Kick-off: inspection quadcopter

Survey offices and utility contractors want an aircraft that one person can drive to a bridge, mast or roof and fly within minutes. We will build a folding quadcopter with a three-axis gimbal camera, 100 a year, for our catalogue. It should sell at about €15,000, so parts and labour must stay below €6,000.

What it has to do:

- Fold without tools into a case of 900 x 900 x 600 mm inside. Open, the blades stay within a 1.8 m square landing pad.
- Weigh 12 kg ready to fly, with battery and camera.
- Carry a second sensor of up to 1 kg. Customers' brackets have four M3 screws at 66 x 36 mm. With it aboard, full thrust must be at least 1.6 times the weight.
- Hover for 24 minutes with the camera and land with a fifth of the charge left, drawing 1,400 W at 44.4 V, the voltage of our chargers. A gloved hand changes the battery without tools.
- Point the camera from 25 degrees above the horizon to straight down and 135 degrees to either side, at 100 degrees a second, with no blur from the rotors. At any angle it stays 60 mm clear of the ground.
- Work outdoors in light rain and take landings of 3 g.
- Know its heading beside steelwork, where a compass can't be trusted.

We have a machine shop with mills and lathes, a paint booth, and benches for electronics and assembly. Regular suppliers cover castings, sheet metal, plastics and rubber, extrusions, printing, composites, springs, gears, circuit boards, plating and optics.

## Design

**Lift from four large propellers**

Twelve kilograms is 118 N, or 29.4 N a rotor. Hover power decides the propeller. Four discs of 686 mm have 1.48 m² between them, and the ideal power is 118^1.5 / √(2 x 1.225 x 1.48) = 670 W. A real blade needs about 1.8 times that ideal, so I expect 1.25 N m at 2,300 rpm: 4 x 1.25 x 241 = 1,205 W at the shafts, and about 1,400 W from the battery with winding and electronics losses. An 18-inch propeller would make a smaller aircraft, but power rises as the diameter falls: 1,400 x 686 / 457 = 2,100 W, and 16 minutes.

The rotors stand 600 mm from the centre, 849 mm from their neighbours. That leaves 162 mm between discs and an open square of 1,535 mm.

The motor drives the propeller directly. At 85 rpm/V it gives 9.55 / 85 = 0.112 N m/A, so hover takes 11 A. Full throttle at 44.4 V reaches 3,370 rpm, and thrust goes with speed squared: 29.4 x (3,370 / 2,300)² = 63 N. On a freshly charged battery it reaches 3,780 rpm and 80 N, at 30 A. I size the arms for 80 N. The shaft runs in two 6901 bearings, preloaded with 100 N so that thrust never unloads them. I buy the winding and magnets and turn the base, bell and shaft, because the base must also fit the pod and the bell must carry the hub. The shaft is 7075 aluminium, which saves 0.12 kg over stainless steel on the four motors. Tipping the aircraft at 200 degrees a second at 3,780 rpm bends its 12 mm neck with about 2 x 0.0038 x 396 x 3.5 = 11 N m, or 62 MPa. The square step to 14 mm can double that, near the 160 MPa that 7075 bears in fatigue, so it needs a fillet and a fatigue sum.

**Four arms that fold by hand**

Rigid arms can't go into the case. Arms that plug off do, but each then needs a power connector that customers mate in the rain. Arms that fold down would end 386 - 310 - 46 = 30 mm above the ground, beside the skids. So each arm swings sideways about a vertical pin, all four the same way round, and the blades fold back along them. The folded plan is about 770 mm square, with the nose toward a corner.

The 4 mm pin only guides the swing. In flight a fluted sleeve with an M45 x 2 thread pulls the two hinge faces together. Six turns free it, and it slides back 30 mm in all. Thrust bends this joint with 80 x 0.31 = 25 N m. The sleeve's thinnest ring, 48 mm over the flute bottoms and 45.3 mm inside, would see 11 MPa if it took all of this in bending. Clamping is the weak point: a firm hand gives about 5 N m, hence 5 / (0.2 x 0.045) = 560 N, which keeps the faces from tipping right over up to 560 x 0.021 = 12 N m. But one edge of the 42.4 x 20.6 mm ring starts to open at 560 x 0.0066 = 3.7 N m. Hover brings 9 N m, and a 13 kg aircraft with a second sensor 10 N m, so the joint already works in hover. At full thrust the sleeve stretches slightly and the edge opens further. Staying shut at 10 N m takes 1,500 N, so either a stronger clamp or the wear of a working joint has to be worked out. Working like this can shake the sleeve loose and drop the aircraft, so each sleeve needs a sprung catch, freed by hand, against turning back. The flutes can't hold it, as they are 1 mm deep with sloping sides. Its teeth, its seat on the inner hinge and its spring are still to be worked out.

The arms are 35 x 31 mm tube of carbon-fibre phenolic laminate. Bending at the outer clamp is 80 x 470 = 37.6 N m, or 23 MPa. Where a 4 mm drain hole pierces the underside, it is 19 MPa nominal and about 57 MPa at the hole's edge. The laminate's supplier has to give the fatigue strength to set against that. Two clamps 44 mm apart hold each tube, and the outer cap takes 80 x 514 / 44 = 935 N. The dowel that stops the tube turning enters at the inner clamp, where the bending has run out.

**Shells, plates and a price without big moulds**

A routed lower plate and deck stand 40 mm apart, with the clamps between them. The canopy and belly are vacuum formed in ABS. Injection moulding would give bosses and ribs for free, but moulds this size cost too much over 100 aircraft a year. Formed sheet has no bosses, so frames in sintered nylon bring threaded inserts to the screws. The same reasoning gives nylon tees, hangers and battery case, and the guides and stop that hold the battery on its tray. Tubes are sawn and drilled in jigs. Clamps, hinges, pods and gimbal arms are milled or turned from aluminium.

**Battery above, camera below**

Two six-cell packs of 16 Ah in series give 44.4 V and 710 Wh. Common lithium polymer packs of 1.9 kg each would bring the aircraft to 13.2 kg and cut the hover to 21 minutes. So I buy dearer semi-solid ones of 1.3 kg, or 273 Wh/kg. Inside the body the packs would split the frame and need the canopy off at each change. I hang a tray between the legs instead, and the battery slides in from behind on runners. A sprung bolt rises behind it, and the handle's opening is 111 x 45 mm for a glove. The anti-spark plug is the only hard isolator. A hand on it is between the rear propellers. So the flight controller is set to start with all four throttles shut, and the pilot's radio kill switch holds them shut until everyone stands clear, and again after landing before anyone comes near. That is to be tested with the blades off. The tray also ties the legs together.

The camera hangs under the tray on yaw, roll and pitch motors with hollow shafts, so the leads run through the axes. The yaw axis stands 23 mm behind the pitch axis, over the centre of mass, so the yaw motor works mainly against inertia. Taking 0.7 kg at 60 mm, reaching 120 degrees a second in 0.1 s needs 0.0025 x 21 = 0.05 N m. Yaw and roll are rated at 0.1 N m. Pins and posts stop each axis 2 to 3 degrees past its range, before the leads are strained.

Four hollow silicone balls isolate the gimbal. Hung from them, it could drop if they tore. I put a cradle underneath so that its weight presses them. I estimate 18 Hz for the mount against 38 Hz of rotor speed in hover.

The head sheds 7.5 W through its aluminium shell. The video encoder would add 5 W, so it goes into a finned box under the tray.

The legs lean out 22 degrees. A 3 g landing at 13 kg, payload included, puts 96 N on each strut. If the skids slide freely and the tray gives no help, 36 N of it bends the 18 x 15 mm tube over 337 mm: 12 N m, or 41 MPa.

**Leads, assembly and service**

Each arm's leads run inside its tube, with 70 mm of slack about the fold, which draws out 28 mm. The speed controller sits in the pod on a cover that is also its heat sink, and its phase leads let that cover down by 50 mm. Two antennas 310 mm apart on the rear arms give heading without a compass.

Clamps, leg sockets and power board go on the lower plate first. Finished arms are laid in and capped, and then come deck, frames, belly, legs, and the tray with its gimbal. Canopy, masts, blades and battery follow. The caps have their own screws, so the deck comes off without freeing an arm.

**Against the brief**

- Case: met, about 770 mm square and 523 mm high, in 900 and 600 mm. Nothing on the aircraft holds a folded arm, so we supply the case with foam cut to do it. There is 65 mm of room for it on each side, but it isn't in the model yet.
- Landing pad: met, 1,535 mm of the 1,800.
- Flying within minutes, by one person: to be timed from the closed case.
- Mass: not shown until it is weighed, catches included. The pieces come to 11.68 kg and the leads to about 0.27 kg, 11.95 kg in all. That leaves 0.05 kg for the sleeves' catches.
- Hover: not shown yet. At 12 kg it is 710 x 0.8 / 1,400 = 24 minutes, with nothing to spare, so the estimated 1,400 W has to be measured.
- Supply voltage: met, 44.4 V.
- Second sensor: met, four M3 press nuts at 66 x 36 mm. The finned box beside them limits a bracket to 42 mm from the centreline on that side, so customers have to be asked how wide theirs are. Hover torque becomes 1.25 x 13 / 12 = 1.35 N m, and about 1.4 at the rear rotors, since the sensor hangs 110 mm behind the centre. That is within the rated 1.6.
- Thrust with it: to be tested. By calculation it is 4 x 63 / (13 x 9.81) = 1.98 at 44.4 V. To keep it at 1.6, the packs must hold 44.4 x √(1.6 / 1.98) = 40 V at full thrust, down to the last fifth of the charge.
- Battery change: met in layout, with no tools. The glove is to be tested.
- Camera angles: met, 30 degrees up, 110 down and 150 to either side, for the 25, 90 and 135 wanted. Looking sideways, it sees the struts, and looking up toward a corner, the propellers. Whether the survey offices can work with that is an open question to them.
- Camera speed and blur: to be tested.
- Ground clearance: met, at least 75 mm at any angle against 60.
- Rain: to be tested. Pods and arms have drain holes, and the boards are to be varnished before they go in, with sockets and heat-sink faces masked.
- 3 g landings: to be tested. The struts aren't shown to hold: the laminate's strength has to be set against their 41 MPa, and up to twice that if one skid lands first. The nylon tees and hangers, the tray and the lower plate are unproven, and need sums of their own.
- Heading beside steel: to be tested.
- Price: not costed. Parts and labour have to be added up against the €6,000 before release. Formed shells, printed nylon, flat plates and sawn tube serve it. The dearer packs work against it.
- Lock of the folding arms: missed until the sleeves have their catches and the opening in hover is dealt with. The hand-tightened fold at full thrust is the first thing I would load on a bench, and then again with the sleeve slack against its catch.

**Arms that may work loose**

The model that follows has no catches yet, and its folds start to open in hover. Both hold up its release. The catches, an answer to that opening, and the test of the kill switch come before any flight.

design.py (build123d, millimetres) builds the pieces and their assembly, and ends with product, the parts list, where each made piece names the folder of its shop programs. Its other words: bodies: what moves as one, the first standing still; joins: how the copies of a body hold; joints: a tree, each at 0 in the pose drawn; stops: copies that meet at the end of a range; couples: gears, screws, belts and cables; springs: their two ends; cables: drawn only; order: each copy with the way it comes from, and how far; show: about six seconds of the product at work; yearly: how many are made in a year; spec: the ratings, loads, sizes and flows of such a product; drives: what moves each axis; tools: tool points with their payload; balances: it walks, flies, swims or balances; tolerances: datums, sizes and fits that matter, by piece. Part 1 of 4:

FILE: design.py
"""Folding inspection quadcopter with a three-axis gimbal camera. The nose points to -y."""

import math
from collections import defaultdict
from contextlib import contextmanager
from functools import cache

from build123d import *


# ---- Layout. Heights in the body, arms and pods count from the arms' axis.
ARM_Z, MOTOR_R, FOLD_R = 386, 600, 290
ARMS = {"front left": -135, "front right": -45, "rear right": 45, "rear left": 135}  # heading of each arm
ANTICLOCKWISE = ("front left", "rear right")
ROTOR_ANGLE = {"front left": 132, "front right": 50, "rear right": 124, "rear left": 45}
BLADE_SET = {"front left": (6, 4), "front right": (-2, 0), "rear right": (-3, -5), "rear left": (4, -1)}  # each blade off its hub's line
PITCH = {2: 0.4, 2.5: 0.45, 3: 0.5, 4: 0.7, 5: 0.8}
CLEAR = {2: 2.4, 2.5: 2.9, 3: 3.4, 4: 4.5}
LEAD_IN = 0.4  # chamfer at the mouth of a close bore

# ---- Canopy and belly
SHELL_WALL, SHELL_DRAFT, SEAM, MOUTH_R, BELLY_FLOOR = 1.5, 3, 0.6, 200, 1.9
# The right half from nose to tail: x, y of the rim, and x
RIM = [(7, -159, 6, -147), (18, -153, 15, -142), (36, -146, 33, -135), (56, -142, 55, -130), (78, -141, 79, -128), (98, -146, 103, -130),
       (114, -152, 125, -136), (126, -157, 138, -144), (137, -165, 143, -148), (150, -166, 146, -149), (166, -150, 149, -146),
       (165, -137, 148, -143), (157, -126, 144, -138), (148, -113, 133, -122), (137, -98, 124, -103), (145, -87, 135, -84),
       (155, -74, 146, -70), (157, -55, 149, -54), (155, -20, 147, -20), (155, 20, 146, 20), (156, 55, 146, 54), (155, 78, 144, 73),
       (145, 90, 134, 87), (138, 99, 125, 104), (148, 113, 133, 122), (157, 126, 144, 138), (165, 137, 148, 143), (166, 150, 149, 146),
       (150, 166, 146, 149), (137, 165, 143, 148), (126, 157, 138, 144), (112, 149, 123, 133), (94, 141, 98, 128), (74, 138, 74, 127),
       (60, 138, 60, 127), (48, 138, 48, 127), (36, 138, 36, 127), (22, 138, 22, 127), (7, 138, 7, 127)]
ROOF_Z, ROOF_CROWN, BROW_Y, TAIL_Y = 47, 8, -60, 92
RIDGE_X, RIDGE_H, HUMP_Y, HUMP_H, HUMP_W = 48, 5, 98, 20, 14
HUMPS = [(-RIDGE_X, HUMP_Y), (RIDGE_X, HUMP_Y)]
MOUTH_H, MOUTH_RISE = 22, 0.17
RECESS = [(122, -18), (133, -36), (170, -36), (170, 60), (128, 60), (122, 46)]  # the two shallow steps in the roof's edges
RECESS_DEPTH = 2.5
CANOPY_SCREW_Z, NOSE_SCREW_X, TAIL_SCREW_X = 6, (-103, 0, 103), (-60, 60)
BELLY_WINDOW, BELLY_WINDOW_R, BOSS_DEPTH = (242, 226), 22, SHELL_WALL + 0.4

# ---- Centre frame
PLATE_T, DECK_T, FRAME_H = 2.5, 2, 40
BELLY_DEPTH = FRAME_H / 2 + PLATE_T + BELLY_FLOOR
PLATE_OUTLINE = [(105, -125), (122, -108), (122, -90), (138, -66), (138, 66), (122, 90), (122, 108), (105, 125)]
DECK_OUTLINE = [(56, -92), (78, -114), (114, -78), (114, -58), (136, -38), (136, 38), (114, 58), (114, 78), (78, 114), (66, 110)]
CLAMP_R, CLAMP_W, CLAMP_L, CLAMP_BOLT, CLAMP_GAP = (86, 130), 53, 10, 21.5, 0.4
CAP_SEAT, DECK_SCREW, DOWEL = (7.5, 5), 13, (4, 8)  # counterbore; a dowel locates each clamp, and the inner one clocks the arm
SPACERS = [(x, y) for x in (-130, 130) for y in (-30, 30)]
SPACER_THREAD, ANTENNA_HOLE = 10, 6.5
SPACER_OUT = [(7, 0), (8, 0.5), (8, FRAME_H - 0.5), (7, FRAME_H)]
RAIL_Y, NOSE_FOOT_X, TAIL_FOOT_X = 119.5, (-75, -30, 30, 75), (-60, -12, 12, 60)
POWER_BOARD, POWER_BOARD_CUT, POWER_HOLES = 104, 20, [(x, y) for x in (-47, 47) for y in (-22, 22)]
ARM_PLUG_R, ARM_PLUG_PITCH, ARM_SIGNAL_R, BATTERY_PADS = 44, 7.2, 37, [(8, 44), (-8, 44)]  # terminals
AUX_PLUGS = {"gimbal": (44, -8), "radio": (41, 10), "avionics": (-41, 8), "signals": (-41, -8), "nose": (0, -44)}
BOARD_T, STANDOFF_H, TAPE = 1.6, 10, (40, 26, 1)
PORT_H, CLIP, UNDER_Z = 10, (12, 6, 12), -31  # sockets in the avionics; clips and leads under the lower plate
CLIPS = [(40, 105, -50), (-40, 105, 50), (70.5, 80, 0)]  # x, y, turn
LEAD_CLIP, LEAD_CLIP_Y, BATTERY_LEAD_Z = (28, 10, 15), 135, -36  # holds the battery's leads up, out of its way
LEAD_SLOT, LEAD_SLOT_Y, SIDE_HOLE_X, DECK_HOLE_X, DECK_SLOT_Y = (64, 26), 84, 86, 41, 58
AVIONICS = {"Flight controller": ((0, 0), (48, 68, 20)), "Radio": ((-90, 0), (62, 46, 16)),
            "Heading receiver": ((88, 0), (56, 40, 14)), "CAN hub": ((0, -68), (50, 30, 12))}  # place, size

# ---- Arms. Round pieces are listed as (diameter, z), with z along the arm from the fold.
TUBE_D, TUBE_WALL, SOCKET_D = 35, 2, 35.1
ROOT_R, POD_TUBE_END, TUBE_DRAIN = 80, -45, -85
INNER_SEAT, OUTER_SEAT, INNER_BOLT, OUTER_BOLT, RING_SCREW = -26, 20, -40, 58, 67
THREAD_D, THREAD_PITCH, INNER_THREAD, SLEEVE_THREAD = 45, 2, (-14, -2), (-14, -1)
FLANGE_D, BARREL_D, CABLE_BORE, CABLE_MOUTH = 42.4, 39, 19, 20.6
PIN_X, PIN_D, PIN_L, KNUCKLE, KNUCKLE_ROOM, TONGUE, FORK_DEPTH = -15, 4, 20, 4.3, 4.75, 12, 9.5
PIN_FACE, STOP_FLAT, KNUCKLE_R = PIN_L / 2 + 1, 15, 4
INNER_OUT = [(37, -62), (40, -54), (40, -51), (39, -51), (39, -49.5), (40, -49.5), (40, -23), (44.5, -20.5), (44.5, -17), (42, -17),
             (42, INNER_THREAD[0]), (THREAD_D, INNER_THREAD[0]), (THREAD_D, -3.3), (FLANGE_D, INNER_THREAD[1]), (FLANGE_D, KNUCKLE)]
INNER_BORE = [(35.9, -62), (SOCKET_D, -61.6), (SOCKET_D, INNER_SEAT), (31, INNER_SEAT), (31, -10), (CABLE_BORE, -7), (CABLE_BORE, -1), (CABLE_MOUTH, 0), (CABLE_MOUTH, KNUCKLE)]
OUTER_OUT = [(FLANGE_D, -KNUCKLE), (FLANGE_D, 12), (BARREL_D, 12), (BARREL_D, 69.6), (38.2, 70)]
OUTER_BORE = [(CABLE_MOUTH, -KNUCKLE), (CABLE_MOUTH, 0), (CABLE_BORE, 1), (CABLE_BORE, 11), (31, 14), (31, OUTER_SEAT), (SOCKET_D, OUTER_SEAT), (SOCKET_D, 69.6), (35.9, 70)]
POCKET_TURN, POCKET_W, INNER_POCKET, OUTER_POCKET = 35, 9, (-37, 20, 18.7), (39, 22, 18.4)  # middle, length, floor
BOLT_FLAT_W, INNER_FLAT, OUTER_FLAT = 7.5, 19.4, (42, 41, 18.7)
SLEEVE_OUT = [(49, -22), (50, -21.5), (50, -16.5), (49, -16.5), (49, -15), (50, -15), (50, 10), (46, 17.5), (45, 18)]
SLEEVE_BORE = [(46.3, -22), (45.3, -21), (45.3, SLEEVE_THREAD[0]), (THREAD_D, SLEEVE_THREAD[0]), (THREAD_D, SLEEVE_THREAD[1]), (45.3, SLEEVE_THREAD[1]),
               (45.3, 3), (42.8, 3), (42.8, 12), (39.3, 12), (39.3, 18)]
FLUTES, FLUTE_D, FLUTE_R, FLUTE_END, SLEEVE_TRAVEL, FOLD_RANGE = 14, 10, 29, -13, 30, 90
RING_OUT, RING_BORE = [(41.7, 64), (42.5, 64.4), (42.5, 69.6), (41.7, 70)], [(39.7, 64), (39.1, 64.3), (39.1, 70)]
COLLAR_OUT, COLLAR_BORE = [(39, -6), (39.6, 0.3), (46, 0.3), (46, 3), (44, 4)], [(34, -6), (34, 4)]
LANE, FOLD_LANE, GRIP_D, GRIP_T, GRIP_AT = 5, 3.5, 32, 3, 96  # leads run in four lanes round the bolts that cross an arm
BOLT_SLEEVE_D, BOLT_SLEEVE_L = 6, TUBE_D - 2 * TUBE_WALL + 0.4  # keeps the leads off a cross bolt
FOLD_BUSH_OUT, FOLD_BUSH_BORE = [(19.3, -7), (19.3, -1), (20.6, -0.2)], [(16, -7), (16, -1.5), (18.5, -0.2)]  # lines each mouth of the fold
XT60, POD_PLUG_AT, POD_PLUG_L, ARM_PLUG_L, PHASE_PLUG, PHASE_Z = (15.6, 8), (-112, 7.3), 30, 8.5, (5, 18), (11, 8, 5)
XT60_SHROUD = (7.5, 13.9)  # depth and inside width, over the nose of an XT60PW-F socket

# ---- Pods and motors, about the rotor's axis; x points outward
POD_OUTLINE, POD_ROOM = [(46, 16), (31, 31), (-31, 31), (-42, 22)], [(43.5, 8.5), (23.5, 28.5), (-23.5, 28.5), (-39.5, 12.5)]
POD_BOTTOM, POD_CEILING, POD_TOP, POD_SOCKET_D, POD_SOCKET_END = -12, 20, 23, 40, -75
POD_BOLTS, POD_FLAT, POD_LOCATOR, POD_CABLE_D = (-55, -68), 19.4, -50, 22
FACET_X, FACET_Y, FACET_R, FACET_CUTTER = (-64, -58), 18.5, 19.2, 20  # the flat on each shoulder of the socket
FACET_Z = FACET_R * math.sqrt(2) - FACET_Y
LOUVRE, LOUVRE_X, LOUVRE_Z = (18, 3), (-12.5, 12.5), (-2, 5, 12)
LAMP, LAMP_Z, LENS_T, LENS_SEAT = (12, 29), 6, 2, 1
COVER_T, COVER_SCREWS, COVER_GROOVES = 3, [(x, y) for x in (-33, 33) for y in (-23, 23)], (-14, -7, 0, 7, 14)
COVER_THREAD, POD_CABLE_END, COVER_DRAINS = 9, -37, [(-37.5, -3.5), (-37.5, 3.5), (0, -26), (0, 26), (40.5, 0)]
ESC_OUTLINE, ESC_HOLES, ESC_LIFT = [(38, 12), (22.5, 27.5), (-22.5, 27.5), (-38, 12)], [(x, y) for x in (-22, 22) for y in (-22, 22)], 3
SINK_AT, SINK, PAD_T = (0, 8), (32, 12), 1
ESC_SUPPLY, ESC_PHASES, ESC_SIGNAL, ESC_LAMP = [(-34.5, 4), (-34.5, -4)], [(x, 19.5) for x in (-11, 2, 15)], (-21.5, 0), (29, -11.5)  # terminals
BASE_PCD, VENT_R, VENT_D, SPIGOT_D = 44, 32, 10, 30
BEARING_LIP_D, BEARING_LIP_Z = 21, 21  # the pod's lip, clear under the lower bearing
NOTCHES, NOTCH_D = 32, 2.5  # round the rim of the motor's base
BEARING_Z, STATOR_Z, STATOR_D, STATOR_H, MAGNET_Z, MAGNET_H = (21.5, 46), 31, 77, 15, 29, 19
POLES, MAGNET, AIR_GAP, MAGNET_RING_D = 28, (1.5, 6.5), 0.5, 84.95  # a magnet's thickness and width; the steel behind it carries its flux
BASE_OUT = [(29.1, 21.5), (29.9, 21.9), (29.9, POD_TOP), (79, POD_TOP), (79, 25.5), (54, 25.5), (54, 28), (34, 28), (34, STATOR_Z), (30, STATOR_Z), (30, 53), (29, 53.5)]
SLIDING_SEAT, PRESS_SEAT = 24.02, 23.99  # the lower bearing floats, the upper one is pressed
BASE_BORE = [(24.8, 21.5), (SLIDING_SEAT, 21.9), (SLIDING_SEAT, 45), (PRESS_SEAT, 45.5), (PRESS_SEAT, 52), (21, 52), (21, 53.5)]
PRELOAD_SPRING = (19.5, 23.6, 0.6, 1.5)  # bore, outside, two nested turns of 0.3 strip, gap; its 100 N exceed the rotor's 80 N of thrust
SPACER_Z = (BEARING_Z[0] + 6, BEARING_Z[1])
OUTER_SPACER_Z = (SPACER_Z[0] + PRELOAD_SPRING[3], SPACER_Z[1])
SPACER_WALL, OUTER_SPACER_D, INNER_SPACER_D = 1.45, 23.9, 15
# A collar centres the shaft spacer in the bearing spacer until the shaft comes
SHAFT_SPACER_OUT = [(INNER_SPACER_D, SPACER_Z[0]), (INNER_SPACER_D, 40), (20.4, 40), (20.4, 44), (INNER_SPACER_D, 44), (INNER_SPACER_D, SPACER_Z[1])]
SHAFT_SPACER_BORE = [(12.1, SPACER_Z[0]), (12.1, SPACER_Z[1] - LEAD_IN), (12.1 + 2 * LEAD_IN, SPACER_Z[1])]
BELL_TOP, BELL_CEILING, HUB_PCD = 63, 55, 23
BELL_OUT = [(86.6, 28), (87, 28.2), (87, 32), (86.4, 32), (86.4, 32.7), (87, 32.7), (87, 56), (85, 57), (32, 60), (30, 60), (30, 62.5), (29, BELL_TOP)]
BELL_BORE = [(85.6, 28), (85, 28.6), (85, 48), (83, 48), (83, BELL_CEILING), (14, BELL_CEILING), (14, 60.7), (14.6, 61), (17.2, 61), (17.2, BELL_TOP)]
SLOTS, SLOT_Z, SLOT_H, SLOT_CUTTER, SLOT_R = 12, 50.5, 4, 20, 49
SHAFT_SHOULDER_D = 14  # the abutment for the inner ring of a 6901 bearing
SHAFT_OUT = [(11, 22), (12, 22.5), (12, 52), (SHAFT_SHOULDER_D, 52), (14.04, 53), (14.04, 61), (17, 61), (17, 62.9), (8, 62.9), (8, 77), (7, 77.5)]
SHAFT_THREAD, HUB_PILOT = 12, 8.1
HUB_T, BLADE_R, BLADE_T, WASHER_T, TOP_T, HUB_END_D, HUB_PAD = 5, 28, 8, 1, 3.3, 17, 26
BLADE_Z = BELL_TOP + HUB_T + WASHER_T + BLADE_T / 2
ROOT_D, PIVOT_D, BLADE_RANGE = 23, 6, (-90, 118)
# Blade stations from the pivot: x, y of the leading and trailing edge, their z, thickness, camber
BLADE = [(-4, 9, -9, 0, 0, 6, 0), (8, 10, -10, 0, 0, 7, 0), (17, 14, -13, 0, -1, 6.5, 0), (28, 17, -23, 1, -7, 5, 2), (42, 18, -39, 2, -14, 4.4, 3),
         (62, 18, -53, 2, -22, 4.4, 3), (92, 18, -50, 2, -21, 4.2, 3), (122, 18, -40, 2, -15, 4, 2.5), (170, 17, -33, 2, -11, 3.5, 2),
         (230, 15, -25, 2, -8, 3, 1.5), (288, 13, -19, 2, -4, 2.5, 1), (302, 13, -18, 2, -3, 2.5, 1), (308, 12, -17, 0, -4, 2.5, 1),
         (311, 3, -15, -8, -11, 4, 0), (314, -3, -12, -17, -18, 3, 0), (316, -5, -11, -23, -24, 2, 0)]
ALTIMETER, ALTIMETER_GAP = (52, 56, 14), 4  # air passes between its plate and the pod's cover
ALTIMETER_SCREWS = [(x, y) for x in (-22, 22) for y in (-24, 24)]

# ---- Landing gear. Stations on a strut count up from the skid's axis.
SKID_X, SKID_Z, SKID_D, SKID_L, LEG_Y, LEG_LEAN, LEG_D, LEG_WALL = 234, 16, 16, 400, 50, 22, 18, 1.5
FOAM_D, FOAM_WALL, FOAM_L, FOAM_END = 32, 8.5, 130, 203
LEG_COS = math.cos(math.radians(LEG_LEAN))
LEG_TOP = (ARM_Z - FRAME_H / 2 - PLATE_T - SKID_Z) / LEG_COS
LEG_TOP_X = SKID_X - LEG_TOP * math.sin(math.radians(LEG_LEAN))
SOCKET_W, SOCKET_L, SOCKET_SEAT, SOCKET_BOLT, SOCKET_EAR, SOCKET_SCREW = 25, 38, 9, 26, (43, 7), (1.5, 17)
STRUT_FOOT, STRUT_SPARE_HOLE, HANGER_Z = 8.2, 198, 257
HANGER_AT = (HANGER_Z - SKID_Z) / LEG_COS
HANGER_X = SKID_X - HANGER_AT * math.sin(math.radians(LEG_LEAN))
HANGER_FOOT, HANGER_SCREW, HANGER_PINCH, HANGER_FLAT, HANGER_EAR = 24, 18, 15.5, 11.5, 14
TEE_BOLT, TEE_GRIP = (13.5, 13), 7

# ---- Tray and battery
TRAY_Z, TRAY_W, TRAY_FRONT, TRAY_REAR = 241, 256, -112, 148
TRAY_TOP = TRAY_Z + PLATE_T
TRAY_HOLES, TRAY_HOLE_D = [(x, y) for x in (-101, 101) for y in (-48, 42)], 14
TONGUE_W, TONGUE_END = 120, 178  # the tray's tongue, on which the battery is set down
PAYLOAD_Y, PAYLOAD_PITCH, PRESS_NUT_D = 110, (66, 36), 4.2  # four M3 for a second payload, behind the gimbal's sweep
GUIDE_X, GUIDE_Y, GUIDE, GUIDE_LIP, GUIDE_SCREWS = 86, 13, (9, 180, 5), (4, 2.8), (-82.5, -27.5, 27.5, 82.5)
GUIDE_FLARE, RUNNER_T, RUNNER_NOSE = (3, 15), 2.5, (6, 20, 1.2)  # lead-ins: aside, along and down
STOP_Y, STOP, STOP_GROOVE, STOP_SCREWS = -100, (166, 22, 5), (3, 3), [(x, y) for x in (-76, 0, 76) for y in (-6, 6)]
CASE_Y, CASE_W, CASE_H, CASE_L, CASE_WALL, LID_L, RUNNER_W = -84, 139, 98, 204, 2, 34, 164
CASE_FLOOR, CASE_RIB, CASE_BACK = 2, 3, CASE_L + LID_L
CASE_MIDDLE = (CASE_FLOOR + CASE_H) / 2
EAR_X, EAR_Z, EAR_D, EAR_L, LID_EAR = 73.5, (15, 85), 8, 14, 4  # the lid's screws lie outside the case
CASE_SCREWS = [(side * EAR_X, z) for side in (-1, 1) for z in EAR_Z]
PACK, FOAM_T, CELL_PAD, END_PAD, END_PAD_Z = (60, 193, 82), 5, (50, 180), (50, 24), (21, 79)  # foam all round takes shocks and swelling
PACK_X, PACK_FRONT = (PACK[0] + FOAM_T) / 2, CASE_RIB + CASE_WALL + FOAM_T
PACK_END = PACK_FRONT + PACK[1]
HANDLE, HANDLE_BAR, HANDLE_Z, PLUG_AT, PROTECTION, PROTECTION_AT = (111, 45), (10, 12), 30, (40, 62), (66, 50, 8), (-27, 61)
# The battery's latch: a sprung bolt that rises through the tray behind the lid
LATCH, LATCH_NOSE_W, LATCH_RISE, LATCH_TRAVEL, LATCH_PLAY, LATCH_WALL, LATCH_EAR = (26, 14, 18), 20, 6, 5, 0.3, 3, (24, 5)
LATCH_Y, LATCH_FLOOR = CASE_Y + CASE_BACK + 0.5 + LATCH[1] / 2, -LATCH[2] - LATCH_TRAVEL
SPRING_D, SPRING_WIRE, SPRING_COILS, SPRING_FREE, SPRING_FITTED = 8, 0.7, 7, 24, 16  # 6 N shut, 10 N drawn

# ---- Gimbal, about the point where its pitch and roll axes cross
GIMBAL = Vector(0, -14, 134)
HEAD_W, HEAD_H, HEAD_R, HEAD_FRONT, HEAD_BACK, HEAD_TAIL = 62, 78, 7, -30, 16, 38
HEAD_ROOM, HEAD_ROOM_R, HEAD_FACE_T, CHASSIS_T = (56, 74), 13, 3, 1.5
HEAD_SCREWS = [(x, z) for x in (-26.7, 26.7) for z in (-34.8, 34.8)]
BROW_D, BROW_H, HOOD_D, HOOD_H = 48, 2, 38, 8
WINDOWS = {"Zoom window": ((0, 13), 31), "Thermal window": ((-17, -16.5), 14), "Wide window": ((4, -17), 11),
           "Laser window": ((20, -15), 11), "Receiver window": ((20, -25), 7)}  # place, diameter
GLASS_T, VENT_AT, HEAD_EDGE_R = 1.5, (11.5, -25), 1.5
HEAD_THREAD, YOKE_THREAD, POST_THREAD, COUNTERSINK_D = 7, 7, 8, 4.5
CAMERAS = {"Zoom camera": ((0, 13), (34, 34)), "Thermal camera": ((-17, -16.5), (20, 20)),
           "Wide camera": ((4, -17), (14, 14)), "Rangefinder": ((20, -18), (13, 20))}  # place, section
CAMERA_PORTS, PORT_D = [(x - math.copysign(3.5, x), z) for (x, z), _ in CAMERAS.values()], 4
CUP_X, CUP_D, CUP_H, CUP_FLOOR, ARM_FACES, YOKE_H, YOKE_Y, YOKE_T, YOKE_SCREW = 32, 32, 13, 10.5, (4, 9), 14, 61, 7, 3.7
CHANNEL_W, CHANNEL_START, CHANNEL_END, YOKE_CHANNEL, LINK_CHANNEL, LINK_CHANNEL_END, LEAD_HOLE = 3.5, 12, 47, 24, 5, 10, 7
CUP_BORE, YOKE_END_R, IDLER_SEAT, BUSH_L = 29.4, 4, (15.99, 13), 3
SMALL_MOTOR, LARGE_MOTOR = (28, 12, 2, 16, 12), (42, 21, 2.5, 26, 20)  # diameter, length, thread, circle on the stator, on the rotor
PILOT_PLAY, PILOT_DEPTH, ROTOR_SEAT, KEY_PLAY, KEY_DEPTH = 0.1, 3, 0.5, 0.05, 1  # each motor sits in a pilot, each link in a groove of the next
LINK_T, LINK_W, LINK_D, POST_H, LINK_SCREW = 6, 22, 47, 61, 6.5
POST_Y = YOKE_Y + LARGE_MOTOR[1]
YAW_Y = 23  # the yaw axis stands over the centre of mass of all that it turns
POST_AT = POST_Y + LINK_T / 2 - YAW_Y
YAW_LINK_L, POST_SCREWS = POST_AT + LINK_T, [(x, POST_AT) for x in (-LINK_SCREW, LINK_SCREW)]
PIVOT_PCD, ACCESS_D = 22.5, 18
PIVOT_OUT = [(17.1, -2.5), (17.9, -2.1), (17.9, 0), (27, 0), (27, 2), (10, 2), (10, 5), (8, 5), (8, 9.6), (7.2, 10)]
PIVOT_BORE = [(5, -2.5), (5, 10)]
DAMPER_T, DAMPER_AT, DAMPER_HOLE, MOUNT_R, MOUNT_H, CRADLE_HOLE = 2, 32, 9, 38, 30, 50
BALL_D, BALL_SEAT_D, BALL_SLOPE, BALL_WALL, BALL_BORE = 15, 12, 3.5, 1.2, 5  # the damper balls are hollow, and flex in their walls
DAMPER_GAP = GIMBAL.Z + POST_H + LINK_T + LARGE_MOTOR[1] - TRAY_Z + MOUNT_H
CONTROLLER, GAP_PAD, GAP_PAD_Z = (42, 38, 12), (30, 8, 6.5), 6  # the pad leads the controller's heat into the chassis
CONTROLLER_Y = HEAD_TAIL - 2 - TAPE[2] - CONTROLLER[2]
INTERFACE, INTERFACE_AT, FINS = (70, 40, 20), (62, 88), (7, 5.4, 10)  # count, pitch and depth of its slots
YAW_RANGE, ROLL_RANGE, PITCH_RANGE = (-150, 150), (-45, 45), (-30, 110)
# Hard stops 2 to 3 degrees past each range: a post meets the yaw link, two posts the yoke bar, and a pin the ends of a slot in the idler's cup
STOP_D, YAW_STOP_R, YAW_STOP_L, ROLL_STOP_L, ROLL_STOPS, POST_TAIL = 6, 30, 15, 25, [(-10, -26), (10, -26)], (30, 31)
PITCH_PIN, PITCH_PIN_AT, PITCH_SLOT, PITCH_SPARE = (2.5, 10), (0, -PIVOT_PCD / 2), (3, 2.5), 1
PITCH_SLOT_ENDS = (-90 - PITCH_RANGE[1] - PITCH_SPARE, -90 - PITCH_RANGE[0] + PITCH_SPARE)

# ---- Nose camera and masts
NOSE_W, NOSE_FACE, NOSE_BACK, NOSE_Z, NOSE_LAMP_X, NOSE_LAMP_D, NOSE_EYE_Z, NOSE_R = 84, -154, -128, (-27, -7), 27, 12, -16, 6
MAST_R, SADDLE_L, SADDLE_TOP, SADDLE_BOLT, SADDLE_EAR, SADDLE_X = 219, 22, 24, 25.5, 6.5, -3
PEG_D, PEG_DRAIN, PEG_AT = 4, 2, MAST_R + SADDLE_X - FOLD_R  # a hollow peg clocks a mast on its tube; the hole drains each arm
FOOT_PCD, FOOT_T = 18, 2
FOOT_OUT, FOOT_BORE = [(24, 0), (24, FOOT_T), (21, FOOT_T), (7, 11)], [(4.1, 0), (4.1, 11)]
FOOT_FLUTE_D, FOOT_FLUTE_PCD, CORNER_HOLE_D, CORNER_PCD = 10, 22, 2.4, 49  # the flutes leave four ribs; holes in the antenna plates' corners
ROD_D, HELIX_Z, GROUND_PLATE, PUCK_Y, PUCK_Z = 4, 72, 42, 160, 122
MAST_SEAT = 6
HOLDER_OUT, HOLDER_BORE = [(5.4, -4), (MAST_SEAT - 0.06, -3.5), (MAST_SEAT - 0.06, 0), (11, 0), (11, 14), (8, 20), (8, 27), (7, 28)], [(4.1, -4), (4.1, 28)]
MAST_BAR, MAST_BAR_SCREW, BRACKET_T, BRACKET_WEB_Y, BRACKET_TOP, BRACKET_ENDS = (40, 12, 4), 15, 2, 145, 21, (113, 167)


# ---------------------------------------------------------------- Common features
STAND, HANG = (Align.CENTER, Align.CENTER, Align.MIN), (Align.CENTER, Align.CENTER, Align.MAX)


def half_section(outside, bore=None):
    """The sketch that a round piece is revolved from."""
    inside = bore or [(0, outside[0][1]), (0, outside[-1][1])]
    with BuildSketch(Plane.XZ) as section:
        Polygon(*[(d / 2, z) for d, z in (inside + outside[::-1])[::-1]], align=None)
    return section.sketch


def both_sides(points, about="y"):
    """An outline from its one half, mirrored about the x or y axis."""
    return points + [(-x, y) if about == "y" else (x, -y) for x, y in points[::-1]]


def on_circle(diameter, count=4, start=45):
    return [tuple(Vector(diameter / 2, 0).rotate(Axis.Z, start + 360 * k / count))[:2] for k in range(count)]


def bore(d, depth):
    """A flat-bottomed hole down from each of the present locations."""
    Cylinder(d / 2, depth, align=HANG, mode=Mode.SUBTRACT)


def socket_bore(d, depth):
    """A close bore with a lead-in."""
    bore(d, depth)
    Cone(d / 2, d / 2 + LEAD_IN, LEAD_IN, align=HANG, mode=Mode.SUBTRACT)


def tapped(d, depth):
    """A blind thread, with its core hole three pitches deeper."""
    bore(d, depth)
    bore(d - PITCH[d], depth + 3 * PITCH[d])


def rod(start, end, d):
    return Solid.make_cylinder(d / 2, (end - start).length, Plane(start, z_dir=end - start))


def facing(origin, way, x=None):
    """A place whose z axis points along way."""
    return Plane(origin, x_dir=x, z_dir=way).location


# ---------------------------------------------------------------- Canopy and belly
def blend(a, b, reach):
    """The higher of two surfaces (the lower, for a negative reach), with the crease between them rounded."""
    overlap = max(abs(reach) - abs(a - b), 0) / abs(reach)
    return (max(a, b) if reach > 0 else min(a, b)) + overlap**2 * reach / 4


def swell(distance, width, fullness=2):
    return math.exp(-abs(distance / width) ** fullness)


def roof(x, y):
    """The canopy's height: a flat between brow and tail, with a crown, the beak, two ridges that end in humps, and the cones over the arms."""
    ahead = BROW_Y - y
    brow = ROOF_Z - (0.2 + 0.25 * (x / 140) ** 2) * ahead - 0.002 * max(ahead, 0) ** 2
    z = blend(blend(ROOF_Z, brow, -2), ROOF_Z - 0.6 * (y - TAIL_Y), -8)
    z += ROOF_CROWN * swell(x, 60) * swell(y - 40, 120, 4) + 4 * swell(x, 26, 1.2) * swell(y + 140, 50)
    z += RIDGE_H * swell(x - RIDGE_X, 24) * swell(y - 20, 115, 4)
    z += HUMP_H * swell(x - RIDGE_X, HUMP_W, 3) * swell(y - HUMP_Y, 42 if y < HUMP_Y else 18)
    along, across = (x + abs(y)) / 2**0.5, (x - abs(y)) / 2**0.5
    return blend(z, MOUTH_H + MOUTH_RISE * (MOUTH_R - max(along, 130)) - across**2 / 70, 8)


@cache
def stations():
    """Three stations to each row of RIM, on the fair curve that the rows guide."""
    rows = [(-x, y, -u, v) for x, y, u, v in RIM[:1]] + RIM + [(-x, y, -u, v) for x, y, u, v in RIM[-1:]]
    spans = [(three, t) for three in zip(rows, rows[1:], rows[2:]) for t in (0, 1 / 3, 2 / 3)] + [(rows[-3:], 1)]
    return [[(p * (1 - t) ** 2 + q * (1 + 2 * t * (1 - t)) + r * t * t) / 2 for p, q, r in zip(*three)] for three, t in spans]


def rib(station, domed, skirt):
    """Points from below the rim up the drafted wall, round the shoulder and, on the canopy, over the roof to its middle."""
    height = roof if domed else lambda x, y: BELLY_DEPTH
    rim, inner = Vector(station[:2]), Vector(station[2:])
    inset, way, lean = (inner - rim).length, (inner - rim).normalized(), math.tan(math.radians(SHELL_DRAFT))
    knee = max(height(inner.X, inner.Y) - 1.15 * inset, 2)
    points = [rim + way * (z * lean) + Vector(0, 0, z) for z in (-skirt + (knee + skirt) * k / 3 for k in range(3))]
    for turn in map(math.radians, range(0, 91, 15)):
        p = rim + way * (knee * lean + (inset - knee * lean) * (1 - math.cos(turn) + 0.04 * math.sin(2 * turn)))
        points.append(p + Vector(0, 0, knee + (height(p.X, p.Y) - knee) * math.sin(turn)))
    for k in range(1, 28 * domed):
        p = inner + (inner.normalized() * 4 - inner) * (k / 27) ** 1.25
        points.append(p + Vector(0, 0, height(p.X, p.Y) if k < 27 else height(0, 0)))
    return points


@cache
def shell_body(domed, wall=0.0):
    """The outer body of the canopy or belly, lofted ring by ring; with a wall, the room inside it, which is also the forming tool."""
    ribs = [rib(station, domed, 8 + wall) for station in stations()]
    rings, last = [], len(ribs[0]) - 1
    for k in range(last + 1):
        row = [r[k] for r in ribs]
        if wall:
            beside = [Vector(-row[1].X, row[1].Y, row[1].Z), *row, Vector(-row[-2].X, row[-2].Y, row[-2].Z)]
            normals = [(c - a).cross(r[min(k + 1, last)] - r[max(k - 1, 0)]).normalized() for a, c, r in zip(beside, beside[2:], ribs)]
            row = [p - (Vector(0, 0, 1) if k == last else Vector(n.X, n.Y, 0) if k == 0 else n) * wall for p, n in zip(row, normals)]
        sides = (row, [Vector(-p.X, p.Y, p.Z) for p in row[::-1]])
        rings.append(Wire([Edge.make_spline(side, parameters=list(range(len(row)))) for side in sides]))
    bands = [face for k in range(0, last, 3) for face in Shell.make_loft(rings[k:k + 4]).faces()]
    return Solid(Shell([Face(rings[0]), *bands, Face(rings[-1])])).fix()


@cache
def canopy_body(wall=0.0):
    with BuildPart() as body:
        add(shell_body(True, wall))
        with BuildPart(mode=Mode.SUBTRACT):
            with BuildSketch(Plane.XY.offset(ROOF_Z - RECESS_DEPTH - wall)) as floor:
                Polygon(*RECESS, align=None)
                fillet(floor.vertices(), 9)
                if wall:
                    offset(amount=wall / 3)
            extrude(amount=6 + wall, taper=-40)
            mirror(about=Plane.YZ)
    return body.part


def trim():
    """What is kept of a formed shell: all above the seam and within the four arm mouths."""
    with BuildSketch(Plane.XY.offset(SEAM / 2)) as kept:
        Rectangle(2 * MOUTH_R, 2 * MOUTH_R, rotation=45)
    return kept.sketch


@cache
def canopy_seats(tail):
    """Where each canopy screw bears: on the outer skin, with z along its normal."""
    seats = []
    for x in TAIL_SCREW_X if tail else NOSE_SCREW_X:
        line = Axis((abs(x) + 0.01, 0, CANOPY_SCREW_Z), (0, 1 if tail else -1, 0))
        hits = [hit for face in shell_body(True).faces() for hit in face.find_intersection_points(line)]
        point, normal = max(hits, key=lambda hit: hit[0].dot(line.direction))
        normal *= math.copysign(1, normal.dot(line.direction))
        seats.append(Plane((x, point.Y, point.Z), z_dir=(normal.X * ((x > 0) - (x < 0)), normal.Y, normal.Z)))
    return seats


@cache
def make_canopy():
    with BuildPart() as canopy:
        add(canopy_body())
        add(canopy_body(SHELL_WALL), mode=Mode.SUBTRACT)
        extrude(trim(), amount=100, mode=Mode.INTERSECT)
        with Locations(*[seat.offset(2) for seat in canopy_seats(False) + canopy_seats(True)]):
            bore(CLEAR[3], 6)
    return canopy.part


BELLY_SCREWS = [(x, -RAIL_Y) for x in NOSE_FOOT_X] + [(x, RAIL_Y) for x in TAIL_FOOT_X] + SPACERS
NOSE_NOTCH = (NOSE_W + 1, NOSE_BACK + 1, -NOSE_Z[1] - 0.5)  # width, y of its back, depth below the seam


@cache
def make_belly():
    """Drawn bottom up, as it is formed."""
    with BuildPart() as belly:
        add(shell_body(False))
        with BuildPart(mode=Mode.SUBTRACT):
            add(shell_body(False, SHELL_WALL))
            split(bisect_by=Plane.XY.offset(BELLY_DEPTH - BELLY_FLOOR), keep=Keep.BOTTOM)
        extrude(trim(), amount=100, mode=Mode.INTERSECT)
        with BuildSketch(Plane.XY.offset(NOSE_NOTCH[2])):
            RectangleRounded(*BELLY_WINDOW, BELLY_WINDOW_R)
            with Locations(*BELLY_SCREWS):
                Circle(CLEAR[3] / 2)
        extrude(amount=BELLY_DEPTH, mode=Mode.SUBTRACT)
        with BuildPart(mode=Mode.SUBTRACT) as notch:
            with Locations((0, NOSE_NOTCH[1] - 25, NOSE_NOTCH[2])):
                Box(NOSE_NOTCH[0], 50, 2 * BELLY_DEPTH, align=STAND)
            fillet(notch.edges(), NOSE_R)
    return belly.part


def boss_face(seat):
    """Behind the canopy's wall; the curved nose and the beak's crease need a little more room."""
    return seat.offset(-BOSS_DEPTH - (0.6 if seat.origin.X == 0 else 0.2 if seat.origin.Y < 0 else 0))


def rim_frame(tail):
    """A rail on the lower plate that takes the belly's screws, with a stalk to each canopy screw."""
    y, feet, floor = (RAIL_Y, TAIL_FOOT_X, -FRAME_H / 2) if tail else (-RAIL_Y, NOSE_FOOT_X, -FRAME_H / 2)
    with BuildPart() as frame:
        with BuildSketch(Plane.XY.offset(floor)):
            with Locations((0, y)):
                SlotOverall(2 * feet[-1] + 9, 8.5)
        extrude(amount=9)
        for seat in canopy_seats(tail):
            knee = Vector(max(feet[0], min(feet[-1], seat.origin.X)), y, 0)
            with Locations(knee):
                with Locations((0, 0, 4)):
                    Cylinder(4, 16, align=HANG)
            add(rod(knee, seat.offset(-6).origin, 5.5))
            with Locations(boss_face(seat)):
                add(make_round((7.5, -8), (7.5, -1.8), (5.2, 0)))
                bore(4, 7)
        with Locations(*[facing((x, y, floor), (0, 0, -1)) for x in feet]):
            bore(4, 7.5)
    return frame.part


@cache
def make_nose_frame():
    return rim_frame(False)


@cache
def make_tail_frame():
    return rim_frame(True)


# ---------------------------------------------------------------- Centre frame
def on_clamps(*offsets):
    return [tuple(Vector(r, s).rotate(Axis.Z, turn))[:2] for turn in ARMS.values() for r in CLAMP_R for s in offsets]


CLAMP_BOLTS, DECK_SCREWS, CLAMP_DOWELS = on_clamps(-CLAMP_BOLT, CLAMP_BOLT), on_clamps(-DECK_SCREW, DECK_SCREW), on_clamps(0)
SOCKET_SCREWS = [(i * (LEG_TOP_X + SOCKET_SCREW[0]), j * LEG_Y + k * SOCKET_SCREW[1]) for i in (-1, 1) for j in (-1, 1) for k in (-1, 1)]


@cache
def make_lower_plate():
    with BuildPart() as plate:
        with BuildSketch() as outline:
            Polygon(*both_sides(PLATE_OUTLINE), align=None)
            fillet(outline.vertices(), 6)
            with Locations((0, LEAD_SLOT_Y), (0, -LEAD_SLOT_Y), (SIDE_HOLE_X, 0), (-SIDE_HOLE_X, 0)):
                SlotOverall(*LEAD_SLOT, mode=Mode.SUBTRACT)
        extrude(amount=PLATE_T)
        with Locations(*CLAMP_BOLTS, *SOCKET_SCREWS):
            Hole(CLEAR[4] / 2)
        with Locations(*BELLY_SCREWS, *POWER_HOLES):
            Hole(CLEAR[3] / 2)
        with Locations(*CLAMP_DOWELS):
            Hole((DOWEL[0] + 0.1) / 2)
    return plate.part


@cache
def make_deck():
    with BuildPart() as deck:
        with BuildSketch() as outline:
            Polygon(*both_sides(DECK_OUTLINE), align=None)
            fillet(outline.vertices(), 5)
            with Locations((0, DECK_SLOT_Y)):
                SlotOverall(44, 18, mode=Mode.SUBTRACT)
            with Locations((DECK_HOLE_X, 0), (-DECK_HOLE_X, 0)):
                SlotOverall(44, 16, rotation=90, mode=Mode.SUBTRACT)
        extrude(amount=DECK_T)
        with Locations(*DECK_SCREWS, *SPACERS):
            Hole(CLEAR[3] / 2)
        with Locations(*HUMPS):
            Hole(ANTENNA_HOLE / 2)
    return deck.part


def clamp_half():
    """The outline of half a clamp; the tube's axis is z."""
    with BuildSketch() as half:
        with Locations((0, CLAMP_GAP / 2)):
            Rectangle(CLAMP_W, (FRAME_H - CLAMP_GAP) / 2, align=(Align.CENTER, Align.MIN))
        Circle(TUBE_D / 2, mode=Mode.SUBTRACT)
    return half.sketch


def on_clamp_face(*offsets):
    return [facing((x, FRAME_H / 2, 0), (0, 1, 0)) for x in offsets]


@cache
def make_arm_clamp():
    """Its two threads take the screws from the lower plate at one end and those of the cap at the other."""
    with BuildPart() as clamp:
        extrude(clamp_half(), amount=CLAMP_L / 2, both=True)
        with Locations(*on_clamp_face(-CLAMP_BOLT, CLAMP_BOLT)):
            Hole(4 / 2)
        with Locations(*on_clamp_face(0)):
            Hole((DOWEL[0] - 0.02) / 2)
    return clamp.part


@cache
def make_clamp_cap():
    """Holds its arm by screws of its own; the deck is screwed on top."""
    with BuildPart() as cap:
        extrude(clamp_half(), amount=CLAMP_L / 2, both=True)
        with Locations(*on_clamp_face(-CLAMP_BOLT, CLAMP_BOLT)):
            CounterBoreHole(CLEAR[4] / 2, CAP_SEAT[0] / 2, CAP_SEAT[1])
        with Locations(*on_clamp_face(-DECK_SCREW, DECK_SCREW)):
            Hole(3 / 2)
    return cap.part


@cache
def make_spacer():
    with BuildPart() as spacer:
        revolve(half_section(SPACER_OUT), Axis.Z)
        with Locations(Pos(0, 0, FRAME_H), Rot(180, 0, 0)):
            tapped(3, SPACER_THREAD)
    return spacer.part


@cache
def make_power_board():
    with BuildPart() as board:
        with BuildSketch() as outline:
            Rectangle(POWER_BOARD, POWER_BOARD)
            chamfer(outline.vertices(), POWER_BOARD_CUT)
        extrude(amount=BOARD_T)
        with Locations(*POWER_HOLES):
            Hole(1.6)
        with Locations(*BATTERY_PADS):
            Hole(2.2)
    return board.part


@cache
def make_tape_pad():
    with BuildPart() as pad:
        with BuildSketch():
            RectangleRounded(*TAPE[:2], 3)
        extrude(amount=TAPE[2])
    return pad.part


# ---------------------------------------------------------------- Arms
def tube(d, wall, start, end):
    return half_section([(d, start), (d, end)], [(d - 2 * wall, start), (d - 2 * wall, end)])


def side_of(turn, radius, z):
    """A plane that touches a round piece at z, turned from its top (+y) toward +x; its x axis runs along the piece."""
    out = Vector(0, 1, 0).rotate(Axis.Z, -turn)
    return Plane(out * radius + Vector(0, 0, z), x_dir=(0, 0, 1), z_dir=out)


def knuckle(width):
    """The end of a hinge lug, round about the pin, as a sketch across the pin at one flank."""
    with BuildSketch(Plane.XZ.offset(-width / 2)) as lug:
        with Locations((PIN_X, 0)):
            RectangleRounded(2 * KNUCKLE, 2 * KNUCKLE, KNUCKLE_R)
    return lug.sketch


@cache
def make_inner_tube():
    with BuildPart() as arm:
        revolve(tube(TUBE_D, TUBE_WALL, ROOT_R - FOLD_R, INNER_SEAT), Axis.Z)
        with Locations(side_of(0, 0, INNER_BOLT)):
            Hole(CLEAR[3] / 2)
        with Locations(side_of(180, TUBE_D / 2, PEG_AT)):
            bore(PEG_D, 2 * TUBE_WALL)
        with Locations(side_of(180, TUBE_D / 2, CLAMP_R[0] - FOLD_R)):  # for the clamp's dowel
            bore(DOWEL[0] + 0.03, 2 * TUBE_WALL)
    return arm.part


POD_Z = MOTOR_R - FOLD_R  # the rotor's axis, along the arm from the fold


@cache
def make_outer_tube():
    with BuildPart() as arm:
        revolve(tube(TUBE_D, TUBE_WALL, OUTER_SEAT, POD_Z + POD_TUBE_END), Axis.Z)
        with Locations(*[side_of(90, 0, z) for z in (OUTER_BOLT, *(POD_Z + x for x in POD_BOLTS))]):
            Hole(CLEAR[3] / 2)
        with Locations(side_of(180, TUBE_D / 2, RING_SCREW), side_of(0, TUBE_D / 2, POD_Z + POD_LOCATOR)):
            bore(CLEAR[2.5], 2 * TUBE_WALL)
        with Locations(side_of(180, TUBE_D / 2, POD_Z + TUBE_DRAIN)):  # drain
            bore(CLEAR[2.5], 2 * TUBE_WALL)
    return arm.part


@cache
def make_inner_hinge():
    with BuildPart() as hinge:
        revolve(half_section(INNER_OUT, INNER_BORE), Axis.Z)
        with BuildPart(mode=Mode.SUBTRACT):  # the seat face, round the tongue
            Cylinder(THREAD_D, 2 * KNUCKLE, align=STAND)
            extrude(knuckle(TONGUE), amount=TONGUE, dir=(0, -1, 0), mode=Mode.SUBTRACT)
        with BuildSketch(Plane.XZ.offset(TONGUE / 2), Plane.XZ.offset(-TONGUE / 2 - 20)):  # room for the fork
            with Locations((PIN_X + KNUCKLE_ROOM - 10, 10 - KNUCKLE_ROOM)):
                RectangleRounded(20, 20, 3)
        extrude(amount=20, mode=Mode.SUBTRACT)
        with BuildSketch(*[side_of(turn, INNER_POCKET[2], INNER_POCKET[0]) for turn in (-POCKET_TURN, POCKET_TURN)]):
            SlotOverall(INNER_POCKET[1], POCKET_W)
        with BuildSketch(*[side_of(turn, INNER_FLAT, INNER_BOLT) for turn in (0, 180)]):
            Circle(BOLT_FLAT_W / 2)
        extrude(amount=3, mode=Mode.SUBTRACT)
        with Locations(side_of(0, 0, INNER_BOLT)):
            Hole(CLEAR[3] / 2)
        with Locations(facing((PIN_X, 0, 0), (0, 1, 0))):
            Hole((PIN_D - 0.02) / 2)
    return hinge.part


@cache
def make_outer_hinge():
    with BuildPart() as hinge:
        revolve(half_section(OUTER_OUT, OUTER_BORE), Axis.Z)
        with BuildPart(mode=Mode.SUBTRACT):  # the seat face, round the fork
            Cylinder(THREAD_D, 2 * KNUCKLE, align=HANG)
            extrude(knuckle(THREAD_D), amount=THREAD_D, dir=(0, -1, 0), mode=Mode.SUBTRACT)
        with BuildSketch(side_of(-90, -PIN_X - KNUCKLE_ROOM, FORK_DEPTH - 10)):
            RectangleRounded(20, TONGUE + 0.2, 2)
        with BuildSketch(side_of(-90, -PIN_X + KNUCKLE_ROOM, 0)):  # the flat that stops the fold
            RectangleRounded(2 * STOP_FLAT, 40, 3)
        extrude(amount=15, mode=Mode.SUBTRACT)
        with BuildSketch(*[side_of(turn, OUTER_POCKET[2], OUTER_POCKET[0]) for turn in (-POCKET_TURN, POCKET_TURN)]):
            SlotOverall(OUTER_POCKET[1], POCKET_W)
        with BuildSketch(*[side_of(turn, OUTER_FLAT[2], OUTER_FLAT[0]) for turn in (-90, 90)]):
            SlotOverall(OUTER_FLAT[1], BOLT_FLAT_W)
        extrude(amount=3, mode=Mode.SUBTRACT)
        with Locations(side_of(90, 0, OUTER_BOLT)):
            Hole(CLEAR[3] / 2)
        with Locations(side_of(180, BARREL_D / 2, RING_SCREW)):
            bore(2.5, 4)
        with Locations(facing((PIN_X, 0, 0), (0, 1, 0))):
            Hole((PIN_D + 0.03) / 2)
        with Locations(*[facing((PIN_X, side * PIN_FACE, 0), (0, -side, 0)) for side in (-1, 1)]):
            bore(6, 10)
    return hinge.part


@cache
def make_lock_sleeve():
    with BuildPart() as sleeve:
        revolve(half_section(SLEEVE_OUT, SLEEVE_BORE), Axis.Z)
        with BuildSketch(Plane.XY.offset(FLUTE_END)):
            with PolarLocations(FLUTE_R, FLUTES):
                Circle(FLUTE_D / 2)
        extrude(amount=40, mode=Mode.SUBTRACT)
    return sleeve.part


@cache
def make_stop_ring():
    with BuildPart() as ring:
        revolve(half_section(RING_OUT, RING_BORE), Axis.Z)
        with Locations(side_of(180, 22, RING_SCREW)):
            bore(CLEAR[2.5], 4)
    return ring.part


@cache
def make_root_collar():
    with BuildPart() as collar:
        revolve(half_section(COLLAR_OUT, COLLAR_BORE), Axis.Z)
    return collar.part


@cache
def make_cable_grip():
    """Holds the leads at an arm's root; it is slipped on them by its slits once they are threaded, and pushed in"""
    with BuildPart() as grip:
        with BuildSketch():
            Circle(GRIP_D / 2)
            for y, d in ((-LANE, 3.4), (LANE, 2.4)):
                with Locations((-LANE, y), (LANE, y)):
                    Circle(d / 2, mode=Mode.SUBTRACT)
                    with Locations((0, math.copysign(GRIP_D / 4, y))):
                        Rectangle(0.6, GRIP_D / 2, mode=Mode.SUBTRACT)
        extrude(amount=GRIP_T)
    return grip.part


# ---------------------------------------------------------------- Pods, motors and propellers
def pod_plan(points, radius):
    with BuildSketch() as plan:
        Polygon(*both_sides(points, "x"), align=None)
        fillet(plan.vertices(), radius)
    return plan.sketch


def facet_cut(side):
    """The room that a 90 degree cutter sweeps along a shoulder of the pod's socket."""
    r = FACET_CUTTER / 2
    with BuildPart() as cut:
        with BuildSketch(Plane.YZ.offset(FACET_X[0])):
            with Locations((side * FACET_Y, FACET_Z)):
                Polygon((0, 0), (r, r), (-r, r), align=None)
        extrude(amount=FACET_X[1] - FACET_X[0])
        with Locations(*[(x, side * FACET_Y, FACET_Z) for x in FACET_X]):
            Cone(0, r, r, align=STAND)
    return cut.part

@cache
def make_pod():
    end = POD_OUTLINE[-1][0]
    with BuildPart() as pod:
        with BuildSketch(Plane.XY.offset(POD_BOTTOM)) as plan:
            Polygon(*both_sides(POD_OUTLINE, "x"), align=None)
            fillet(plan.vertices().filter_by(lambda corner: corner.X > end), 8)
        extrude(amount=POD_TOP - POD_BOTTOM)
        with BuildSketch(Plane.YZ.offset(POD_SOCKET_END)):
            Circle(POD_SOCKET_D / 2)
        extrude(amount=end - POD_SOCKET_END)
        extrude(Pos(0, 0, POD_BOTTOM) * pod_plan(POD_ROOM, 6), amount=POD_CEILING - POD_BOTTOM, mode=Mode.SUBTRACT)
        with Locations(facing((POD_SOCKET_END, 0, 0), (-1, 0, 0))):
            socket_bore(SOCKET_D, POD_TUBE_END - POD_SOCKET_END)
            bore(POD_CABLE_D, POD_CABLE_END - POD_SOCKET_END)
        with BuildSketch(Plane.XZ):
            with Locations(*[(x, z) for x in LOUVRE_X for z in LOUVRE_Z]):
                SlotOverall(*LOUVRE)
        extrude(amount=40, both=True, mode=Mode.SUBTRACT)
        with BuildSketch(Plane.XZ.offset(POD_FLAT), Plane.XZ.offset(-POD_FLAT - 2)):
            with Locations((sum(POD_BOLTS) / 2, 0)):
                SlotCenterToCenter(POD_BOLTS[0] - POD_BOLTS[1], BOLT_FLAT_W)
        with BuildSketch(Plane.YZ.offset(POD_OUTLINE[0][0] - LENS_SEAT)):
            with Locations((0, LAMP_Z)):
                SlotOverall(LAMP[1] + 0.3, LAMP[0] + 0.3, rotation=90)
        extrude(amount=2, mode=Mode.SUBTRACT)
        with BuildSketch(Plane.YZ.offset(POD_ROOM[0][0] - 1)):
            with Locations((0, LAMP_Z)):
                SlotOverall(LAMP[1] - 5, LAMP[0] - 4, rotation=90)
        extrude(amount=4, mode=Mode.SUBTRACT)
        add([facet_cut(side) for side in (-1, 1)], mode=Mode.SUBTRACT)
        with Locations(*[facing((x, 0, 0), (0, 1, 0)) for x in POD_BOLTS]):
            Hole(CLEAR[3] / 2)
        with Locations((POD_LOCATOR, 0, POD_SOCKET_D / 2)):
            bore(2.5, 4)
        with Locations((0, 0, POD_TOP)):
            bore(SPIGOT_D, POD_TOP - BEARING_LIP_Z)
        with BuildSketch(Plane.XY.offset(POD_CEILING)):  # the motor's seat
            Circle(BEARING_LIP_D / 2)
            with Locations(*on_circle(BASE_PCD)):
                Circle(CLEAR[3] / 2)
            with PolarLocations(VENT_R, 2):
                Circle(VENT_D / 2)
        extrude(amount=POD_TOP - POD_CEILING, mode=Mode.SUBTRACT)
        with Locations(*[facing((x, y, POD_BOTTOM), (0, 0, -1)) for x, y in COVER_SCREWS]):
            tapped(3, COVER_THREAD)
    return pod.part


@cache
def make_pod_cover():
    """The speed controller's heat sink; z = 0 lies on the pod's rim"""
    with BuildPart() as cover:
        extrude(pod_plan(POD_OUTLINE, 8), amount=-COVER_T)
        with BuildSketch():
            with Locations(*ESC_HOLES):
                Circle(3)
        extrude(amount=ESC_LIFT)
        with BuildSketch():
            with Locations(SINK_AT):
                RectangleRounded(SINK[0] + 4, SINK[1] + 3, 4)
        extrude(amount=ESC_LIFT - PAD_T / 2)
        with BuildSketch(Plane.XY.offset(ESC_LIFT - 0.8 * PAD_T)):
            with Locations(SINK_AT):
                RectangleRounded(SINK[0] + 0.4, SINK[1] + 0.4, 3)
        extrude(amount=PAD_T, mode=Mode.SUBTRACT)
        with BuildSketch(Plane.XY.offset(-COVER_T)):
            with Locations(*[(0, y) for y in COVER_GROOVES]):
                SlotOverall(70, 5)
        extrude(amount=COVER_T / 2, mode=Mode.SUBTRACT)
        with Locations(*COVER_SCREWS, *COVER_DRAINS):
            Hole(CLEAR[3] / 2)
        with Locations(*ESC_HOLES):
            Hole(2.5 / 2)
    return cover.part


@cache
def make_thermal_pad():
    with BuildPart() as pad:
        with BuildSketch():
            RectangleRounded(*SINK, 3)
        extrude(amount=PAD_T)
    return pad.part


@cache
def make_speed_controller():
    with BuildPart() as board:
        with BuildSketch():
            Polygon(*both_sides(ESC_OUTLINE, "x"), align=None)
        extrude(amount=BOARD_T)
        with Locations(*ESC_HOLES):
            Hole(1.35)
        with Locations(*ESC_SUPPLY, *ESC_PHASES):
            Hole(1.5)
    return board.part


@cache
def make_lamp_lens():
    with BuildPart() as lens:
        with BuildSketch():
            SlotOverall(LAMP[1], LAMP[0], rotation=90)
        extrude(amount=LENS_T)
    return lens.part


@cache
def make_altimeter_plate():
    with BuildPart() as plate:
        with BuildSketch():
            RectangleRounded(78, ALTIMETER[1], 5)
        extrude(amount=DECK_T)
        with Locations(*COVER_SCREWS):
            Hole(CLEAR[3] / 2)
        with Locations(*ALTIMETER_SCREWS):
            Hole(CLEAR[2.5] / 2)
    return plate.part


BASE_VENTS, BASE_NOTCHES = on_circle(2 * VENT_R, 8, start=0), on_circle(BASE_OUT[3][0], NOTCHES, start=180 / NOTCHES)


@cache
def make_motor_base():
    with BuildPart() as base:
        revolve(half_section(BASE_OUT, BASE_BORE), Axis.Z)
        with Locations(*on_circle(BASE_PCD)):
            Hole(3 / 2)
        with Locations(*BASE_VENTS):
            Hole(VENT_D / 2)
        with Locations(*BASE_NOTCHES):
            Hole(NOTCH_D / 2)
    return base.part


@cache
def make_bearing_spacer():
    with BuildPart() as spacer:
        revolve(tube(OUTER_SPACER_D, SPACER_WALL, *OUTER_SPACER_Z), Axis.Z)
    return spacer.part


@cache
def make_shaft_spacer():
    with BuildPart() as spacer:
        revolve(half_section(SHAFT_SPACER_OUT, SHAFT_SPACER_BORE), Axis.Z)
    return spacer.part


@cache
def make_motor_bell():
    with BuildPart() as bell:
        revolve(half_section(BELL_OUT, BELL_BORE), Axis.Z)
        with BuildSketch(Plane.XY.offset(SLOT_Z)):
            with PolarLocations(SLOT_R, SLOTS):
                Circle(SLOT_CUTTER / 2)
        extrude(amount=SLOT_H, mode=Mode.SUBTRACT)
        with Locations(*on_circle(HUB_PCD)):
            Hole(3 / 2)
    return bell.part


@cache
def make_motor_shaft():
    with BuildPart() as shaft:
        revolve(half_section(SHAFT_OUT), Axis.Z)
        with Locations(facing((0, 0, SHAFT_OUT[0][1]), (0, 0, -1))):
            tapped(5, SHAFT_THREAD)
    return shaft.part


def hub_plan(middle, waist):
    """Two round ends on the blade pivots, joined through the middle."""
    with BuildSketch() as plan:
        Rectangle(2 * BLADE_R, waist)
        add(middle)
        with Locations((BLADE_R, 0), (-BLADE_R, 0)):
            Circle(HUB_END_D / 2)
        fillet(plan.vertices().filter_by(lambda corner: abs(abs(corner.Y) - waist / 2) < 0.01), 3)
    return plan.sketch


@cache
def make_hub():
    with BuildSketch() as pad:
        RectangleRounded(HUB_PAD - 2, HUB_PAD, 3)
    with BuildPart() as hub:
        extrude(hub_plan(pad.sketch, 13), amount=HUB_T)
        Hole(HUB_PILOT / 2)
        with Locations(*on_circle(HUB_PCD)):
            Hole(CLEAR[3] / 2)
        with Locations((BLADE_R, 0), (-BLADE_R, 0)):
            Hole(5 / 2)
    return hub.part


@cache
def make_hub_strap():
    with BuildSketch() as eye:
        Circle(7)
    with BuildPart() as strap:
        extrude(hub_plan(eye.sketch, 9), amount=TOP_T)
        with Locations((0, 0), (BLADE_R, 0), (-BLADE_R, 0)):
            Hole((PIVOT_D + 0.1) / 2)
    return strap.part


def foil(x, lead, trail, lead_z, trail_z, thick, camber):
    """The control points of a cambered aerofoil at one station: back, trailing edge and face."""
    def side(way):
        return [Vector(x, lead + (trail - lead) * u, lead_z + (trail_z - lead_z) * u + camber * bow + way * (thick * full + 0.4 * u))
                for u, bow, full in ((0, 0, 0), (0, 0, 0.5), (0.3, 1.5, 0.7), (0.65, 1.3, 0.25), (1, 0, 0))]
    return [side(1), [side(1)[-1], side(-1)[-1]], side(-1)[::-1]]


def spanned(sections):
    """A smooth solid that the sections guide, from halfway between the first two to halfway between the last two."""
    halfway = [[[(p + q) / 2 for p, q in zip(*curves)] for curves in zip(a, b)] for a, b in zip(sections, sections[1:])]
    skin = [Face.make_bezier_surface(list(net)) for three in zip(halfway, sections[1:], halfway[1:]) for net in zip(*three)]
    ends = [Face(Wire([Edge.make_bezier(*curve) for curve in end])) for end in (halfway[0], halfway[-1])]
    return Solid(Shell(skin + ends)).fix()


@cache
def make_ccw_blade():
    """Carbon laminate with a solid neck, sold in balanced pairs."""
    eye = [(ROOT_D - 3, -BLADE_T / 2), (ROOT_D - 0.2, -2.7), (ROOT_D, 0), (ROOT_D - 0.2, 2.7), (ROOT_D - 3, BLADE_T / 2)]
    with BuildPart() as blade:
        add(spanned([foil(*row) for row in BLADE]))
        revolve(half_section(eye), Axis.Z)
        Hole((PIVOT_D + 0.2) / 2)
    return blade.part


@cache
def make_cw_blade():
    with BuildPart() as blade:
        add(make_ccw_blade())
        mirror(about=Plane.XZ, mode=Mode.REPLACE)
    return blade.part


# ---------------------------------------------------------------- Landing gear, tray and battery
LEG_AXIS = Plane.XY.rotated((0, -LEG_LEAN, 0))  # z runs up a right-hand strut
